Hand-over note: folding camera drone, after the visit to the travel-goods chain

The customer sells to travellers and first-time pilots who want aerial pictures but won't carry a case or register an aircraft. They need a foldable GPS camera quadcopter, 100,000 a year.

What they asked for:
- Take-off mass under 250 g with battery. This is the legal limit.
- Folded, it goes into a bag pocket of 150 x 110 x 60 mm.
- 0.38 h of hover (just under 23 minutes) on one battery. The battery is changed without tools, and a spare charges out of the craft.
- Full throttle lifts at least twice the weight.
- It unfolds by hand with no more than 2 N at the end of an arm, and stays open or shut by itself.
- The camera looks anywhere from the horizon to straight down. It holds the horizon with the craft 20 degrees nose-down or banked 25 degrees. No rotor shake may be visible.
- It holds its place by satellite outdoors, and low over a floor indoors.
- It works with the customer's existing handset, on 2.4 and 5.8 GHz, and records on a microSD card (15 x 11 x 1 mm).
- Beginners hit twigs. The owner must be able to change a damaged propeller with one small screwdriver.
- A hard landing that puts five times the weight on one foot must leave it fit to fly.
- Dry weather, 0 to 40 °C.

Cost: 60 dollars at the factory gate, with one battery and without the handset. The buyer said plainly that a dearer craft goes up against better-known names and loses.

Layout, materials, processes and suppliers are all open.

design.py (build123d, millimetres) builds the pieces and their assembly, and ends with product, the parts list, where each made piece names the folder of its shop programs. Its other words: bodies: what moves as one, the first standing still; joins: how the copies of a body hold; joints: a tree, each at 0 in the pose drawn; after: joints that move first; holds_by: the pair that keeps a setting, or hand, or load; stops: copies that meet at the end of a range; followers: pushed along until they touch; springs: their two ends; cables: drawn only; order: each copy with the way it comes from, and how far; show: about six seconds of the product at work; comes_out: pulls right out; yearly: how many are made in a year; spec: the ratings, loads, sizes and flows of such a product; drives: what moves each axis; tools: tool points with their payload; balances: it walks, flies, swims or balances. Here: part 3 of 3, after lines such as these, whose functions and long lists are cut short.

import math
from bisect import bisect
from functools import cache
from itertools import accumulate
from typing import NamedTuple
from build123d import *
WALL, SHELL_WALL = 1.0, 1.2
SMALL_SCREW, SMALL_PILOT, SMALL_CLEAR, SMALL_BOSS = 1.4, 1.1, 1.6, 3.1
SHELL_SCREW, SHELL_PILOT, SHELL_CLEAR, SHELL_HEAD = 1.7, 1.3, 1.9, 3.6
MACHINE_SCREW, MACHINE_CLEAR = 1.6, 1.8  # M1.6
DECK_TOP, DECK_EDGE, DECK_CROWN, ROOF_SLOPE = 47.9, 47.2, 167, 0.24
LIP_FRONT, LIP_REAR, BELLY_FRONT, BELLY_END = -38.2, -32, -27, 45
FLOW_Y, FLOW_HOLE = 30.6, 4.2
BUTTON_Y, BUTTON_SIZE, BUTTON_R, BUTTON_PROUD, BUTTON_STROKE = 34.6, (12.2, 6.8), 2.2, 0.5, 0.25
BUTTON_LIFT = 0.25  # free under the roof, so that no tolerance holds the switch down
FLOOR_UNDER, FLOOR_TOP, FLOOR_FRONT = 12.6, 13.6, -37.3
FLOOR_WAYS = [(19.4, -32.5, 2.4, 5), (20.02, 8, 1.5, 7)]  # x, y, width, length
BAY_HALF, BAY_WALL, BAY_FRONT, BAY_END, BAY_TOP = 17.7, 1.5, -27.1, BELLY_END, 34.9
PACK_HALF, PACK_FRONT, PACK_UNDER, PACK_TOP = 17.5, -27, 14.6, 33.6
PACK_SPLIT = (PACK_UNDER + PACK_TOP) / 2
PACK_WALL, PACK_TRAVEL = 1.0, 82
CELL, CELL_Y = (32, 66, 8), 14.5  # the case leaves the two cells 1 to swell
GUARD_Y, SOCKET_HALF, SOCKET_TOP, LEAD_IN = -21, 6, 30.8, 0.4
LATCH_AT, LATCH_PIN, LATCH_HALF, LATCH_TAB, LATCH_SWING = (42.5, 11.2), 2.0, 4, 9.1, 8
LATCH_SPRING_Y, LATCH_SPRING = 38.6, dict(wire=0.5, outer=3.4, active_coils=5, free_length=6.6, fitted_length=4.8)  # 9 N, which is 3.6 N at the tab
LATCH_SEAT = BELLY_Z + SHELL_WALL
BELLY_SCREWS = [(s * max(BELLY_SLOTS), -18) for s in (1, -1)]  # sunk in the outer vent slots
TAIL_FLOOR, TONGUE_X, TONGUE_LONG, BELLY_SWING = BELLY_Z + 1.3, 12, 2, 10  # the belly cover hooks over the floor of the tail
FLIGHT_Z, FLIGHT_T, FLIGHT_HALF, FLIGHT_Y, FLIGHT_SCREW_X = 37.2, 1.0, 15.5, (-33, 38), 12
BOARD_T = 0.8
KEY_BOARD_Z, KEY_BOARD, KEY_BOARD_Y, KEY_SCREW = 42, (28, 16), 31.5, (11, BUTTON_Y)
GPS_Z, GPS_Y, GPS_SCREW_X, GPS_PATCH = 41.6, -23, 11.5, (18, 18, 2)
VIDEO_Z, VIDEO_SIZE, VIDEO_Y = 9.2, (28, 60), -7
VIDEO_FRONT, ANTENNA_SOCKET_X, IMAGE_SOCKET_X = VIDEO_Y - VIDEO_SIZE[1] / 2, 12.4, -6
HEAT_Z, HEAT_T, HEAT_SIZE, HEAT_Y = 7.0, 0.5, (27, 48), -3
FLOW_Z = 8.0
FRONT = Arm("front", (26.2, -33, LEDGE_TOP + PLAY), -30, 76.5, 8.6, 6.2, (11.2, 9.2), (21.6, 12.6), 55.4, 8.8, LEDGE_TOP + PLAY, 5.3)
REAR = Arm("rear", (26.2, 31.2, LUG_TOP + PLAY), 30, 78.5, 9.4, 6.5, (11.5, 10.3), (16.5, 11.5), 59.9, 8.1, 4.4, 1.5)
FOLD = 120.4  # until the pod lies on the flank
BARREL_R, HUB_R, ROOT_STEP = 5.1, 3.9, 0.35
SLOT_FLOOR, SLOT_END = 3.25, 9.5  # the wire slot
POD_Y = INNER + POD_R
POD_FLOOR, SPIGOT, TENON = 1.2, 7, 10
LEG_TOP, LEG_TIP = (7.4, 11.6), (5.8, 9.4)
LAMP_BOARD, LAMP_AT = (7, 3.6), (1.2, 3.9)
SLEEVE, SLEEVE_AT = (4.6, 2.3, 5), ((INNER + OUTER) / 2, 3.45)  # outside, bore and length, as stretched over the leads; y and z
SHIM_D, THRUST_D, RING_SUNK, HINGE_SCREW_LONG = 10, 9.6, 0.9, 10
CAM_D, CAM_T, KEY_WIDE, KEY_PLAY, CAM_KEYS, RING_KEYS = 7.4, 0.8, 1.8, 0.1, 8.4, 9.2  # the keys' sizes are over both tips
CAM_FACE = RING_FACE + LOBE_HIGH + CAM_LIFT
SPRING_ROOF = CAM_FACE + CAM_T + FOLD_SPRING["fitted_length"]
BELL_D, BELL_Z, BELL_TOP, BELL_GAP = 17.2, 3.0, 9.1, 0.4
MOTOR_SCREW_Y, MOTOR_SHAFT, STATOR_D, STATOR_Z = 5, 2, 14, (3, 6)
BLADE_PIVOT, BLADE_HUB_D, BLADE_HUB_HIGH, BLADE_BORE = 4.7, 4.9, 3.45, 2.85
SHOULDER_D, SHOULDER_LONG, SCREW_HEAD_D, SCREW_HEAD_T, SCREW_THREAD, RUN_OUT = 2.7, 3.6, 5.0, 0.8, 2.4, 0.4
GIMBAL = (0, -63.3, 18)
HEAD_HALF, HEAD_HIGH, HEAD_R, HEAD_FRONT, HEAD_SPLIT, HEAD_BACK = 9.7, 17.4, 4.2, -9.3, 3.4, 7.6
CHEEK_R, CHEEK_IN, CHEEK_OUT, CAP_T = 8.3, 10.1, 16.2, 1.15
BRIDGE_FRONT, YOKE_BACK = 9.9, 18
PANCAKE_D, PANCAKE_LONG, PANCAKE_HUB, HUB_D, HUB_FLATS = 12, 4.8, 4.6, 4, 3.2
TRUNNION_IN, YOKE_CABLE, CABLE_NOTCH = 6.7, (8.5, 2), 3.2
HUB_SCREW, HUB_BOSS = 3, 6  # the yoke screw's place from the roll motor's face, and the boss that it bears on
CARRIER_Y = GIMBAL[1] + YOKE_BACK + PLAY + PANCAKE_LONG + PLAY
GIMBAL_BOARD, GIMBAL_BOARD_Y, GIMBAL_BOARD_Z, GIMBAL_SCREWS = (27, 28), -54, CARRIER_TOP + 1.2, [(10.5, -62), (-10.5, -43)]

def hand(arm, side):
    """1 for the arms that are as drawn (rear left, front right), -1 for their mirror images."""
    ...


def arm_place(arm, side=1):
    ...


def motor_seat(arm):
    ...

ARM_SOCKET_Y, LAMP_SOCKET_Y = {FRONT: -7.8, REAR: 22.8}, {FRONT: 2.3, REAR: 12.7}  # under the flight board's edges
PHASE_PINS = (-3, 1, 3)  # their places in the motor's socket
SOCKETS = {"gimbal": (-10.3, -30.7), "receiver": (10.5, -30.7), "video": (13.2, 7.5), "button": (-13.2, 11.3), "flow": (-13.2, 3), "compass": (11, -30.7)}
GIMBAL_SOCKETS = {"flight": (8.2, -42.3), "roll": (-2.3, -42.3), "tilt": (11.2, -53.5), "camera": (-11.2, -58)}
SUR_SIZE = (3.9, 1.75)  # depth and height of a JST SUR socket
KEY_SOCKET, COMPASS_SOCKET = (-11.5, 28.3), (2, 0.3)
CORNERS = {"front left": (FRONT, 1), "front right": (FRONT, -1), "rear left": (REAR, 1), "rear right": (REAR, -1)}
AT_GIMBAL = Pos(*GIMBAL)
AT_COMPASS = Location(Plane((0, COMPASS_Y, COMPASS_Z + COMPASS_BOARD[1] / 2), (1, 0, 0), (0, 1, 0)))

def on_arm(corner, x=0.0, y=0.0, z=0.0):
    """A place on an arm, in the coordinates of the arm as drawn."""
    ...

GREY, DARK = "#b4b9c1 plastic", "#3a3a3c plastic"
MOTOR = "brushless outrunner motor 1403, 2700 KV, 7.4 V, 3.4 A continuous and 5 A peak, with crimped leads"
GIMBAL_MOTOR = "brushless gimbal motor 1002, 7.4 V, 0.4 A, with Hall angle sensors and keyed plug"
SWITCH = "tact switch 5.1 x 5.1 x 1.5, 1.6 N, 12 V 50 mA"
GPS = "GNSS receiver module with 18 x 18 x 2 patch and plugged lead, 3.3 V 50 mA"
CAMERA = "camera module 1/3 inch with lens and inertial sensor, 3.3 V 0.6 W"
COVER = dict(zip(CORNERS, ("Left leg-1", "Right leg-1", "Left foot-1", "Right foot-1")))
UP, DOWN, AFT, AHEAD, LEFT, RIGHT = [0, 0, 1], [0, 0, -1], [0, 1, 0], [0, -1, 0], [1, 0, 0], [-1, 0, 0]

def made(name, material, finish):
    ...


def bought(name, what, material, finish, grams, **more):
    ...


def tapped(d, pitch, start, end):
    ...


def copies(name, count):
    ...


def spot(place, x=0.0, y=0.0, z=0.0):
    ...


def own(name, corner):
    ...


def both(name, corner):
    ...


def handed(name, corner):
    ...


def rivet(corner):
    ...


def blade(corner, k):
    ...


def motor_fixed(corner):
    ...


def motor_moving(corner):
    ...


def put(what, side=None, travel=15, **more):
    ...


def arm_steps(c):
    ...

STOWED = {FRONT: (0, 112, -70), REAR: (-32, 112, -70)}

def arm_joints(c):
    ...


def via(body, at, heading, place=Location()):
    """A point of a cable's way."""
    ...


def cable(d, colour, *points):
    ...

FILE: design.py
def bundle(cores, *points, colours=("red", "black")):
    """That many loose cores, side by side in a ring."""  # without their spread at the plugs
    radius, before, ways = CORE / 2 / math.sin(math.pi / cores), Vector(points[0][2]), [[] for _ in range(cores)]
    across = before.cross(Vector(1, 2, 3)).normalized()
    for body, at, heading in points:
        along = Vector(heading)
        across, before = across - (before + along) * (across.dot(along) / (1 + before.dot(along))), along  # carried round the bend without twist
        for k, core in enumerate(ways):
            aside = across.rotate(Axis((0, 0, 0), along), 360 * k / cores) * radius
            core.append([body, [round(v, 3) for v in Vector(at) + aside], heading])
    return [cable(CORE, colours[min(k, len(colours) - 1)], *core) for k, core in enumerate(ways)]


def sided(side, *points):
    """Points (place, heading) on the frame, given for the left side."""
    return [via("frame", (side * x, y, z), (side * u, v, w)) for (x, y, z), (u, v, w) in points]


PHASE, CORE, COAX = 0.9, 0.39, 0.8  # over the insulation: AWG 24 for the Pico-Lock contacts, AWG 32 for the SUR plugs, and the antennas' leads
SUR_PITCH = 0.8
LANES = [(-0.45, -0.45), (0.45, -0.45), (0.45, 0.45), (-0.45, 0.45), (0, -0.94), (0.94, 0)]  # in the sleeve: phases, coaxial lead, lamp pair
WRAP = 65  # degrees round the hub, at which the wires meet it


def arm_cables(c):
    """Three phases and the lamp's pair, from the pod round the hub to the flight board; on a front arm also the antenna's lead."""
    arm, side = CORNERS[c]
    flip, (px, py, pz), seat, x = hand(arm, side), arm.pivot, motor_seat(arm), arm.reach
    on = lambda at, heading=(-1, 0, 0): via(f"{c} arm", (at[0], flip * at[1], at[2]), (heading[0], flip * heading[1], heading[2]), arm_place(arm, side))
    cos, sin, run, plug = math.cos(math.radians(WRAP)), math.sin(math.radians(WRAP)), seat - 3.4, FLIGHT_Z - 1

    def along_arm(lane, r, level):
        meet, (y, z) = (r * cos, -r * sin, level), (a + b for a, b in zip(SLEEVE_AT, lane))
        return [on((arm.seam + 2, y, z)), on((arm.seam - SPIGOT - 2, y, z)), on((20, 1.2 - r + HUB_R, level)),
                on((meet[0] + 7 * sin, meet[1] + 7 * cos, level), (-sin, -cos, 0)), on(meet, (-sin, -cos, 0))]

    def to_board(r, level, y, place):
        """From the hub to the socket at y; place is where the wire lies among the others in the gutter."""
        if arm is FRONT:
            lift = 35.5 + place
            return sided(side, ((px - 1, py + r + 0.1, pz + level), RIGHT), ((19.6, py + 8.5, lift), AFT), ((19.6, y - 4.5, lift), AFT), ((FLIGHT_HALF - 0.3, y, plug), RIGHT))
        fan, z = py - 4.8 - place, pz + level
        return sided(side, ((px, py - r - 0.1, z), (-1, -0.15, 0)), ((23, (fan + py - r) / 2, z), (-1, (fan - py + r) / 5, 0)), ((20.1, fan, z + 3), UP), ((20, y, 31), UP),
                     ((20, y, BAY_TOP - 1), UP), ((17.3, y, plug + 0.4), RIGHT), ((FLIGHT_HALF - 0.3, y, plug + 0.1), (-1, 0, -0.2)))

    cables = []
    for k, (pin, colour) in enumerate(zip(sorted((side * a for a in PHASE_PINS), reverse=True), ("black", "red", "white"))):
        r, level, y = HUB_R + 0.6, SLOT_FLOOR + 0.5 + PHASE * k, POD_Y + k - 1
        start = [on((x - 4.5, y, seat + 2.4), DOWN), on((x - 4.5, y, run + 2.7), DOWN), on((x - 7.2, y - 0.2, run), (-1, -0.2, 0))]
        cables.append(cable(PHASE, colour, *start, *along_arm(LANES[k], r, level), *to_board(r, level, ARM_SOCKET_Y[arm] + pin, (PHASE + 0.05) * k)))
    for k, (n, colour) in enumerate(((1, "green"), (-1, "black"))):
        r, level = HUB_R + 1.3, SLOT_FLOOR + 0.4 + (CORE + 0.05) * k
        start = [on((x + LAMP_AT[0] - 1.9, POD_Y + LAMP_AT[1] + 0.75 * n, WALL + BOARD_T + CORE / 2)), on((x - 6.5, POD_Y + 2.5 + 0.3 * n, run - 0.3), (-1, -0.6, 0))]
        cables.append(cable(CORE, colour, *start, *along_arm(LANES[5 - k], r, level), *to_board(r, level, LAMP_SOCKET_Y[arm] + n * SUR_PITCH / 2, 3 * PHASE + (CORE + 0.05) * k)))
    if arm is FRONT:
        y, r, level = POD_Y - LEG_TOP[1] / 2 + 1.8, HUB_R + 1.5, arm.slot - 0.7
        (way_x, way_y, *_), socket = FLOOR_WAYS[0], VIDEO_Z - 0.8
        rest = [((px - 1, py + r, pz + level), (-1, -0.1, 0)), ((way_x, py + 2.5, pz + level - 4), (-0.3, -0.4, -1)), ((way_x, way_y, 24), DOWN),
                ((way_x, way_y, socket + 2.5), DOWN), ((way_x - 3, way_y, socket - 0.8), RIGHT), ((ANTENNA_SOCKET_X + 1, way_y, socket), RIGHT)]
        cables.append(cable(COAX, "grey", on((x + arm.foot_x, y - 0.4, -6), (0, 0.2, 1)), on((x + arm.foot_x, y, -1.5), UP), on((x + arm.foot_x - 3, y, 2.2)), on((x - 5, y, 2.2)), *along_arm(LANES[3], r, level), *sided(side, *rest)))
    return cables


def gimbal_cables():
    on = lambda body, at, heading: via(body, at, heading, AT_GIMBAL)
    (x, z), top, bore = YOKE_CABLE, GIMBAL_BOARD_Z + BOARD_T + 0.9, CHEEK_OUT - 1.9

    def out(side, up):
        """Out of the yoke's back and in a free arc over the roll motor, which leaves the yoke its whole roll."""
        y = YOKE_BACK + 2.8 - up
        return [on("yoke", (side * x, YOKE_BACK - 2.2, z + up), AFT), on("yoke", (side * x, YOKE_BACK + 0.3, z + up), AFT),
                on("yoke", (side * (x + 2), y, z + 2.5), (side * 0.6, 0, 1)), on("frame", (side * 6.5, y, 13), (-side, 0, 0))]

    def loop(front):
        """Forward over the yoke, and outward under the carrier's top plate."""
        return [((2, (CARRIER_Y + front) / 2, 33.3), (0, -1, 0.3)), ((8, front, 36.5), LEFT)]

    def to_socket(side, name):
        y, front = GIMBAL_SOCKETS[name][1], GIMBAL[1] + 2
        return sided(side, *loop(front), ((13.3, (front + y) / 2, 37), (1, (y - front) / 12, 0.2)), ((16.3, y, top - 3), UP), ((13.3, y, top), RIGHT))

    def from_camera(up):
        return [on("camera", (-5.7, HEAD_SPLIT, up), AHEAD), on("camera", (-5.7, 1.5, up), AHEAD), on("camera", (-TRUNNION_IN - 0.5, 0, up), RIGHT), on("yoke", (-bore, 0, up), RIGHT),
                on("yoke", (-bore - 1.3, 1.5, up), AFT), on("yoke", (-bore, 9, z + up), (0.3, 1, 0)), on("yoke", (-11.3, 13.2, z + up), (1, 0.35, 0)), *out(-1, up)]

    roll_x, image_z = GIMBAL_SOCKETS["roll"][0], VIDEO_Z - SUR_SIZE[1] / 2
    return [
        *bundle(4, *from_camera(0.47), *to_socket(-1, "camera"), colours=["black"]),
        # the image lead goes on round the carrier's edge and hangs down behind it, which also leaves the dampers free
        *bundle(4, *from_camera(-0.47), *sided(-1, *loop(-53), ((17, -43, 35), (0, 1, -0.3)), ((14, -36, 29), (-1, 0, -1)), ((8, -36.2, 19), DOWN)),
                *sided(1, ((IMAGE_SOCKET_X - 1, VIDEO_FRONT - 4.5, image_z + 3), DOWN), ((IMAGE_SOCKET_X, VIDEO_FRONT, image_z), AFT)), colours=["black"]),
        *bundle(8, on("yoke", (CHEEK_OUT - 0.9, 7.2, 0), AFT), on("yoke", (CHEEK_OUT - 1, 9.6, 0.3), (-0.1, 1, 0.1)), on("yoke", (11.6, 13.2, z), (-1, 0.3, 0.1)),
                *out(1, 0), *to_socket(1, "tilt"), colours=["black"]),
        *bundle(8, *sided(1, ((0, CARRIER_Y - 1, GIMBAL[2] + 7.2), UP), ((0, CARRIER_Y - 1, 29), UP), ((0, CARRIER_Y + 2.2, 36), UP),
                          ((roll_x, CARRIER_Y + 2.2, top - 2.3), UP), ((roll_x, CARRIER_Y - 0.1, top), AHEAD)), colours=["black"])]


def service_loop(x, y, z, out):
    """A U-turn that lets a cover be lifted off before its lead is unplugged."""
    return [((x, y, z), RIGHT), ((x + out, y - out, z), AFT), ((x, y - 2 * out, z), LEFT)]


def board_cables():
    top, floor, (way_x, way_y, *_) = FLIGHT_Z + FLIGHT_T + 0.9, VIDEO_Z + BOARD_T + 0.9, FLOOR_WAYS[1]
    down = lambda y: [((FLIGHT_HALF - 0.2, y, top), LEFT), ((way_x - 0.3, y, top - 4), DOWN), ((way_x, way_y, 22), DOWN), ((way_x, way_y, FLOOR_TOP), DOWN),
                      ((way_x - 2.7, way_y, floor), RIGHT)]
    (gps_x, _), (gimbal_x, _), (compass_x, _), key_z = SOCKETS["receiver"], SOCKETS["gimbal"], SOCKETS["compass"], KEY_BOARD_Z + BOARD_T + 0.9
    front, patch, key_y, inlet_x = FLIGHT_Y[0], GPS_Z + BOARD_T + 0.5, SOCKETS["button"][1], GIMBAL_SOCKETS["flight"][0]
    tabs = [cable(0.2, colour, *(via("battery", (x, y, PACK_UNDER + PACK_WALL + (k + 0.5) * CELL[2]), AHEAD) for y in (CELL_Y - CELL[1] / 2, GUARD_Y + WALL)))
            for k in (0, 1) for x, colour in ((-9, "red"), (9, "black"))]
    return [
        *bundle(6, *sided(1, *down(SOCKETS["video"][1]), ((VIDEO_SIZE[0] / 2, way_y, floor), RIGHT))),
        *bundle(4, *sided(-1, *down(SOCKETS["flow"][1]), ((5, 15, floor), RIGHT), *service_loop(-7, 15, floor, -3),
                          ((1, 21, floor), LEFT), ((5, 25, floor - 0.7), (0, 1, -0.3)), ((5, FLOW_Y + 1, FLOW_Z + BOARD_T + 0.5), AFT))),
        *bundle(6, *sided(-1, ((FLIGHT_HALF - 0.2, key_y, top), LEFT), ((17.6, key_y, (top + key_z) / 2), UP), ((FLIGHT_HALF - 0.2, key_y, key_z), RIGHT),
                          *service_loop(-6, key_y, key_z, -3.5), ((13, key_y + 7, key_z), LEFT), ((17, KEY_SOCKET[1] - 4, key_z), AFT),
                          ((KEY_BOARD[0] / 2 - 0.3, KEY_SOCKET[1], key_z), RIGHT))),
        *bundle(4, *sided(1, ((gps_x, front + 0.2, top), AHEAD), ((gps_x + 3, front - 3, top + 0.3), LEFT), ((gps_x + 6, front, top + 1), (0, 1, 0.1)), ((gps_x + 6, 2, patch), AFT),
                          ((gps_x + 3, 5, patch), RIGHT), ((gps_x, 2, patch), AHEAD), ((gps_x, GPS_Y + 7, patch), AHEAD))),
        # the gimbal's lead hangs in a loop 50 long, which leaves its dampers free
        *bundle(6, *sided(1, ((gimbal_x, front + 0.2, top), AHEAD), ((gimbal_x + 1, front - 2.8, top - 3), DOWN), ((-1, front - 2.8, 24), LEFT), ((inlet_x - 0.7, front - 3, top - 3), UP),
                          ((inlet_x, front - 3.2, top + 1), UP), ((inlet_x, CARRIER_Y - 0.1, GIMBAL_BOARD_Z + BOARD_T + 0.9), AHEAD))),
        *bundle(4, via("frame", (COMPASS_SOCKET[0] + 2.1, COMPASS_SOCKET[1] - 0.6, BOARD_T + 0.8), LEFT, AT_COMPASS),
                *sided(1, ((10.5, -72.8, 37.4), (1, 0.2, 0)), ((14.4, -68.8, 37.4), (0.4, 1, 0)), ((19, -57, 37.4), AFT), ((19, -43, 37), AFT),
                       ((15, -37.8, 36.3), (-1, 0.2, 0)), ((compass_x, front - 1, FLIGHT_Z - 0.9), AFT), ((compass_x, front + 0.2, FLIGHT_Z - 0.9), AFT))),
        *tabs]


def pose(turns, folded=(), stow=False, roll=0, tilt=0):
    joints = {"camera roll": roll, "camera tilt": tilt}
    for c, (arm, _) in CORNERS.items():
        rotor, first, second = STOWED[arm] if stow else (0, 0, 0)
        joints |= {f"{c} rotor": 360 * turns + rotor, f"{c} blade 1": first, f"{c} blade 2": second, f"{c} fold": FOLD * (arm in folded)}
    return joints


product = {
    "name": "Folding GPS camera quadcopter",
    "yearly": 100000,
    "pieces": {
        **{k: v for name in ("Main body", "Top shell", "Belly cover", "Power button", "Battery tray", "Battery lid", "Left leg", "Right leg", "Left foot", "Right foot",
                             *(f"{c.capitalize()} {part}" for c in CORNERS for part in ("arm", "pod"))) for k, v in made(name, "PC-ABS", GREY).items()},
        **made("Nose insert left", "ABS", "#c9cacc paint"), **made("Nose insert right", "ABS", "#c9cacc paint"),
        **made("Light guide", "PC", "clear"), **made("Lamp lens", "PC", "#26262a plastic"),
        **made("Detent cam", "acetal (POM)", "white plastic"), **made("Detent ring", "PA6", GREY), **made("Battery latch", "acetal (POM)", GREY),
        **made("Fold spring", "spring steel", "steel"), **made("Latch spring", "spring steel", "steel"),
        **made("Blade CCW", "PA6-GF30", "#9a8e7c plastic"), **made("Blade CW", "PA6-GF30", "#9a8e7c plastic"),
        "Blade screw": {"folder": "blade_screw", "material": "cold-heading steel C10C", "finish": "bronze",
                        "threads": [{"male": True, "d": 2, "pitch": 0.4, "from": [0, 0, -RUN_OUT], "to": [0, 0, -SCREW_THREAD]}]},
        **made("Gimbal carrier", "PC-ABS", "black plastic"), **made("Yoke", "PC-ABS", DARK), **made("Cheek cap", "PC-ABS", DARK),
        **made("Camera front", "PC-ABS", "#505050 plastic"), **made("Camera back", "PC-ABS", DARK),
        **made("Idler pivot", "PC-ABS", "black plastic"), **made("Damper", "silicone", "black rubber"),
        **made("Heat plate", "aluminium 5052-H32", "black anodised aluminium"),
        **{k: v for name in ("Flight board", "Button board", "Gimbal board", "Compass board", "Lamp board") for k, v in made(name, "FR4", "green").items()},
        **bought("Motor base", MOTOR, "aluminium", "aluminium", 1.0, threads=[tapped(MACHINE_SCREW, 0.35, (0, s * MOTOR_SCREW_Y, 0), (0, s * MOTOR_SCREW_Y, 2)) for s in (1, -1)]),
        **bought("Motor stator", MOTOR, "steel", "blackened steel", 1.7), **bought("Motor winding", MOTOR, "copper", "copper", 1.2),
        **bought("Motor bearing", MOTOR, "steel", "steel", 0.25), **bought("Motor magnets", MOTOR, "steel", "blackened steel", 1.1),
        **bought("Motor bell", MOTOR, "aluminium", "aluminium", 2.3,
                 threads=[tapped(2, 0.4, (s * BLADE_PIVOT, 0, BELL_TOP - RUN_OUT), (s * BLADE_PIVOT, 0, BELL_TOP - SCREW_THREAD - 0.05)) for s in (1, -1)]),
        **bought("Gimbal stator", GIMBAL_MOTOR, "steel", "blackened steel", 1.8),
        **bought("Gimbal rotor", GIMBAL_MOTOR, "steel", "blackened steel", 1.6, threads=[tapped(MACHINE_SCREW, 0.35, (0, -HUB_FLATS / 2, -HUB_SCREW), (0, HUB_FLATS / 2, -HUB_SCREW))]),
        **bought("Idler outer ring", "ball bearing MR74ZZ 4 x 7 x 2.5", "steel", "steel", 0.2), **bought("Idler inner ring", "ball bearing MR74ZZ 4 x 7 x 2.5", "steel", "steel", 0.1),
        **bought("Camera module", CAMERA, "plastic", "black plastic", 2.6), **bought("Camera glass", CAMERA, "glass", "#2c2644 plastic", 0.1),
        **bought("Camera pad", "self-adhesive thermal gap pad 10 x 7 x 2.5, 2 W/m K", "silicone", "grey rubber", 0.4),
        **bought("GPS receiver", GPS, "FR4", "green", 2.0), **bought("GPS patch", GPS, "ceramic", "#d8c8a8 plastic", 2.8),
        **bought("Video module", "WiFi video and control radio module 2.4 / 5.8 GHz with microSD holder, 5 V 2 W", "FR4", "#20402c plastic", 6.5,
                 threads=[tapped(MACHINE_SCREW, 0.35, (x, y, HEAT_Z + HEAT_T), (x, y, VIDEO_Z + BOARD_T)) for x, y in BELLY_SCREWS]),
        **bought("Flow sensor", "optical flow camera module, 3.3 V 0.1 W", "plastic", "black plastic", 0.6),
        **bought("Antenna", "adhesive strip antenna 2.4 / 5.8 GHz with coaxial lead", "plastic", "black plastic", 0.04),
        **bought("Switch body", SWITCH, "plastic", "steel", 0.05), **bought("Switch plunger", SWITCH, "plastic", "black plastic", 0.01),
        **bought("Cell", "lithium polymer pouch cell 803266, 3.7 V, 1900 mAh, 15 C, protected by the pack's guard board", "aluminium", "aluminium", 36.5),
        **bought("Battery guard", "2S protection and balancing board 25 A with thermistor and 4-way blade socket", "FR4", "#20402c plastic", 3),
        **bought("Battery connector", "4-blade battery connector, 2.8 pitch, 2 x 12 A a pole", "plastic", "black plastic", 1.6),
        **bought("Lead sleeve", "silicone tube 2 x 4.5, cut to 5", "silicone", "black rubber", 0.07),
        **bought("Shim", "graphite nylon slide washer 4.1 x 10 x 0.2", "plastic", "black plastic", 0.02),
        **bought("Front hinge rivet", "tubular rivet 4 x 0.25 x 10.5, nickel-plated steel", "steel", "steel", 0.28, set=True),
        **bought("Rear hinge rivet", "tubular rivet 4 x 0.25 x 11, nickel-plated steel", "steel", "steel", 0.3, set=True),
        "Shell screw": {"bought": f"TAPPING {SHELL_SCREW}x5", "finish": "blackened steel"},
        "Motor screw": {"bought": "ISO7045 M1.6x3"}, "Yoke screw": {"bought": "ISO7045 M1.6x4"}, "Belly screw": {"bought": "ISO7045 M1.6x4", "finish": "blackened steel"},
        **{name: {"bought": f"TAPPING {SMALL_SCREW}x{long}", "finish": "blackened steel"} for name, long in {
            "Leg screw": 5, "Roll motor screw": 4, "Tilt motor screw": 4, "Gimbal board screw": 4, "Flight board screw": 4,
            "Button board screw": 4, "GPS screw": 4, "Video screw": 6, "Hinge screw": HINGE_SCREW_LONG}.items()},
    },
    "bodies": {
        "frame": ["Main body-1"],  # with the gimbal's carrier, which floats on its dampers
        **{name: parts for c in CORNERS for name, parts in {
            f"{c} arm": [handed("arm", c), handed("pod", c), COVER[c], *(own(n, c) for n in ("Lamp lens", "Leg screw", "Lamp board", "Lead sleeve", "Fold spring")),
                         *motor_fixed(c), *both("Motor screw", c), *([own("Antenna", c)] if CORNERS[c][0] is FRONT else [])],
            f"{c} cam": [own("Detent cam", c)],
            f"{c} bell": [*motor_moving(c), *both("Blade screw", c)],
            f"{c} blade 1": [blade(c, 0)], f"{c} blade 2": [blade(c, 1)]}.items()},
        "yoke": ["Yoke-1", "Gimbal rotor-1", "Yoke screw-1", "Gimbal stator-2", *copies("Tilt motor screw", 2), *copies("Cheek cap", 2), "Idler outer ring-1"],
        "camera": ["Camera front-1", "Camera back-1", "Camera module-1", "Camera glass-1", "Camera pad-1", "Gimbal rotor-2", "Idler pivot-1", "Idler inner ring-1"],
        "battery": ["Battery tray-1", "Battery lid-1", *copies("Cell", 2), "Battery guard-1"],
        "latch": ["Battery latch-1"],
        "button": ["Power button-1", "Switch plunger-1"],  # the button only stands on the plunger, which the switch's own dome returns
    },
    # The blade, motor, yoke and belly screws go in with threadlocker, the hinges get silicone grease, the heat plate lies on thermal paste,
    # the antennas and cells stick by tape, and the battery lid's ultrasonic weld is drawn without its energy director
    "joins": [
        *([handed("pod", c), handed("arm", c), "glue"] for c in CORNERS),
        *([own("Lamp board", c), COVER[c], "glue"] for c in CORNERS),
        *([rivet(c), own("Detent ring", c), "stake"] for c in CORNERS),
        ["Antenna-1", "Left leg-1", "glue"], ["Antenna-2", "Right leg-1", "glue"],
        ["Camera back-1", "Camera front-1", "glue"], ["Camera module-1", "Camera front-1", "glue"], ["Camera glass-1", "Camera module-1", "glue"],
        ["Gimbal rotor-2", "Camera front-1", "glue"], ["Idler pivot-1", "Camera front-1", "glue"], ["Idler pivot-1", "Idler inner ring-1", "glue"],
        ["Idler outer ring-1", "Yoke-1", "glue"], ["Cheek cap-1", "Yoke-1", "glue"], ["Cheek cap-2", "Yoke-1", "glue"],
        ["Battery connector-1", "Flight board-1", "solder"], ["Switch body-1", "Button board-1", "solder"], ["Flow sensor-1", "Belly cover-1", "glue"],
        ["Compass board-1", "Main body-1", "glue"], ["Camera pad-1", "Camera module-1", "glue"],
        ["Battery lid-1", "Battery tray-1", "weld"], ["Cell-1", "Battery tray-1", "glue"], ["Cell-2", "Cell-1", "glue"], ["Battery guard-1", "Battery tray-1", "glue"],
    ],
    "joints": [
        *(joint for c in CORNERS for joint in arm_joints(c)),
        {"name": "camera roll", "type": "hinge", "on": "frame", "moves": "yoke", "at": list(GIMBAL), "axis": AFT, "range": [-30, 30]},
        {"name": "camera tilt", "type": "hinge", "on": "yoke", "moves": "camera", "at": list(GIMBAL), "axis": LEFT, "range": [-25, 90]},
        {"name": "latch", "type": "hinge", "on": "frame", "moves": "latch", "at": [0, *LATCH_AT], "axis": LEFT, "range": [0, LATCH_SWING], "holds_by": "hand"},
        {"name": "battery", "type": "slide", "on": "frame", "moves": "battery", "at": [0, CELL_Y, PACK_SPLIT], "axis": AFT, "range": [0, PACK_TRAVEL],
         "comes_out": True, "after": {"latch": LATCH_SWING}, "holds_by": ["Battery latch-1", "Battery tray-1"]},
        {"name": "button", "type": "slide", "on": "frame", "moves": "button", "at": [0, BUTTON_Y, DECK_TOP], "axis": DOWN, "range": [-BUTTON_LIFT, BUTTON_STROKE], "holds_by": "hand"},
    ],
    "stops": [
        *({"joint": f"{c} fold", "at": 0, "between": [handed("arm", c), "Main body-1"]} for c in CORNERS),
        *({"joint": f"{c} fold", "at": FOLD, "between": [handed("pod", c), "Top shell-1" if arm is FRONT else "Main body-1"]} for c, (arm, _) in CORNERS.items()),
        *({"joint": "latch", "at": at, "between": ["Battery latch-1", "Main body-1"]} for at in (0, LATCH_SWING)),
        {"joint": "battery", "at": 0, "between": ["Battery tray-1", "Main body-1"]},
        {"joint": "button", "at": -BUTTON_LIFT, "between": ["Power button-1", "Top shell-1"]},
        {"joint": "button", "at": BUTTON_STROKE, "between": ["Switch plunger-1", "Switch body-1"]},
    ],
    "followers": [{"joint": f"{c} detent", "between": [own("Detent cam", c), own("Detent ring", c)], "toward": -1} for c in CORNERS],
    "springs": [
        *({"copy": own("Fold spring", c), "from": [f"{c} cam", spot(on_arm(c, z=CAM_FACE + CAM_T))], "to": [f"{c} arm", spot(on_arm(c, z=SPRING_ROOF))]} for c in CORNERS),
        {"copy": "Latch spring-1", "from": ["frame", [0, LATCH_SPRING_Y, LATCH_SEAT]], "to": ["latch", [0, LATCH_SPRING_Y, LATCH_SEAT + LATCH_SPRING["fitted_length"]]]},
    ],
    "drives": [
        # 2700 KV gives 3.5 mN m an ampere above the 0.3 A of idling. Hover takes 9,000 rpm and 1.6 A; full throttle, 14,400 rpm and 3.8 A, lifts 2.6 times the weight.
        *({"joint": f"{c} rotor", "by": [own("Motor stator", c), own("Motor bell", c)], "rated": 0.011, "peak": 0.016, "speed": 86000} for c in CORNERS),
        *({"joint": joint, "by": [f"Gimbal stator-{k}", f"Gimbal rotor-{k}"], "rated": 0.002, "peak": 0.004, "speed": 120} for k, joint in ((1, "camera roll"), (2, "camera tilt"))),
    ],
    "tools": [{"on": "Camera front-1", "at": spot(AT_GIMBAL, y=HEAD_FRONT), "payload_kg": 0}],
    "balances": True,
    # Rails. Battery: two cells through the guard board and the blade connector, 7.4 V, 20 A at the peak and 4.5 A in hover; it feeds the four
    #   motor bridges, whose gates are held low while the craft is off, and is charged out of the craft, through the same socket.
    #   Switched 7.4 V, 2 A: a P-channel MOSFET that the button turns on and the flight controller holds; all else hangs on it, so that off is off.
    #   Gimbal, 7.4 V: from the switched rail through a 1 A resettable fuse, on two contacts a pole.
    #   5 V, 1 A: TPS62163 on the flight board, for the video module.
    #   3.3 V, 1 A: TPS62162 on the flight board, for controllers, sensors, receiver and lights; a second one on the gimbal board,
    #   for its controller, the Hall sensors and the camera.
    # Rotor motors: six 18 milliohm MOSFETs, a DRV8300 and an EFM8BB21 each, commutated in six steps from the back EMF, no brake; a bridge loses
    #   0.11 W in hover and 0.64 W at full throttle. Three AWG 24 wires run through the arm to a Pico-Lock socket; their contacts go into the
    #   plug's housing after they are threaded.
    # Lamps: a pin of the flight controller each, and a pair with its own plug, soldered to the lamp board after it is threaded.
    # Antennas: a coaxial lead each, to a U.FL socket under the video module.
    # Roll and tilt motors with their Hall sensors: a DRV8847 (1 A) each and the gimbal controller's analogue inputs, by eight cores each.
    # Camera: through the idler pivot, four cores for supply and inertial sensor to the gimbal board, and four for the image to the video module.
    # Receiver, flow sensor, video module, gimbal board: a lead each to a serial port of the flight controller.
    #   At the flight board the video module's six cores end in an 8-way plug, which fits no other socket there.
    # Inertial sensor and barometer: on the flight board. Compass: on its own board in the nose, by four cores to the controller's I2C port.
    # Power button: six cores to the main switch and the flight controller; held down, it cuts the gate drivers' supply. There is no other stop button and no fan.
    "cables": [*(lead for c in CORNERS for lead in arm_cables(c)), *gimbal_cables(), *board_cables()],
    "order": [
        *(step for c in CORNERS for step in arm_steps(c)),
        {"group": "belly", "steps": [put("Belly cover-1"), put("Flow sensor-1", UP), put("Latch spring-1", UP), put("Battery latch-1", UP)]},
        {"group": "carrier", "steps": [put("Gimbal carrier-1"), put(["Gimbal stator-1", "Gimbal rotor-1"], AHEAD, 40), put(copies("Roll motor screw", 2), AHEAD, 40)]},
        {"group": "camera", "steps": [put("Camera front-1"), put(["Camera module-1", "Camera glass-1"], AFT, 20), put("Camera pad-1", AFT), put("Camera back-1", AFT)]},
        # camera, tilt motor and yoke are built and balanced on the bench; one screw holds that unit on the roll motor
        {"group": "yoke", "steps": [put("Yoke-1"), put(["Idler outer ring-1", "Idler inner ring-1"], RIGHT), put("@camera", AHEAD, 30),
                                    put(["Gimbal stator-2", "Gimbal rotor-2"], LEFT), put(copies("Tilt motor screw", 2), LEFT), put("Idler pivot-1", RIGHT)]},
        {"group": "flight board", "steps": [put("Flight board-1"), put("Battery connector-1", DOWN)]},
        {"group": "button board", "steps": [put("Button board-1"), put(["Switch body-1", "Switch plunger-1"], UP)]},
        {"group": "top", "steps": [put("Top shell-1"), put(["Power button-1", "Light guide-1"], DOWN, 35), put("@button board", DOWN, 35), put(copies("Button board screw", 2), DOWN, 35),
                                   put(["GPS receiver-1", "GPS patch-1"], DOWN, 35), put(copies("GPS screw", 2), DOWN, 35)]},
        {"group": "battery", "steps": [put("Battery tray-1"), put("Cell-1", UP), put("Cell-2", UP), put("Battery guard-1", UP), put("Battery lid-1", UP)]},
        put("Main body-1"), put("Video module-1", DOWN), put("Heat plate-1", DOWN), put(copies("Video screw", 3), DOWN),
        put(copies("Damper", 4), UP, 35), put("@carrier", UP, 35),
        put("@yoke", AHEAD, 45), put("Yoke screw-1", UP, 35), put("Gimbal board-1", UP), put(copies("Gimbal board screw", 2), UP), put("Compass board-1", UP),
        put("@flight board", UP, 20), put(copies("Flight board screw", 4), UP),
        *(put(f"@{c} arm", UP, 20) for c in CORNERS), put(["Nose insert left-1", "Nose insert right-1"], UP),
        put("@top", UP, 40), put([*copies("Hinge screw", 4), *copies("Shell screw", 2)], DOWN, 35),
        *(put(f"Cheek cap-{k}", path=[[1.2 * s, 0, 0], [0, 0, -2], [25 * s, 0, 0]]) for k, s in ((1, 1), (2, -1))),  # they stand under the nose screws
        put("@belly", turn={"at": [0, BELLY_END, TAIL_FLOOR], "axis": LEFT, "angle": BELLY_SWING}, path=[[0, -TONGUE_LONG - 0.3, -0.3], [0, 0, -20]]), put(copies("Belly screw", 2), DOWN),
        put([blade(c, k) for c in CORNERS for k in (0, 1)], UP), put(copies("Blade screw", 8), UP),
        put("@battery", AFT, PACK_TRAVEL + 5),  # its catch rides over the latch, which springs back behind it
    ],
    "show": [
        {"move": {"button": BUTTON_STROKE}, "seconds": 0.15}, {"move": {"button": 0}, "seconds": 0.15},
        {"move": pose(3, tilt=90), "seconds": 1.2, "steady": True}, {"move": pose(5, roll=25), "seconds": 0.8, "steady": True},
        {"move": pose(7, roll=-25), "seconds": 0.8, "steady": True}, {"move": pose(8), "seconds": 0.5},
        {"move": pose(8, stow=True), "seconds": 0.6}, {"move": pose(8, [REAR], True), "seconds": 0.9}, {"move": pose(8, [REAR, FRONT], True), "seconds": 0.9},
    ],
    "spec": {"grams": 245, "volts": 7.4, "watts": 33, "run_hours": 0.38},
}
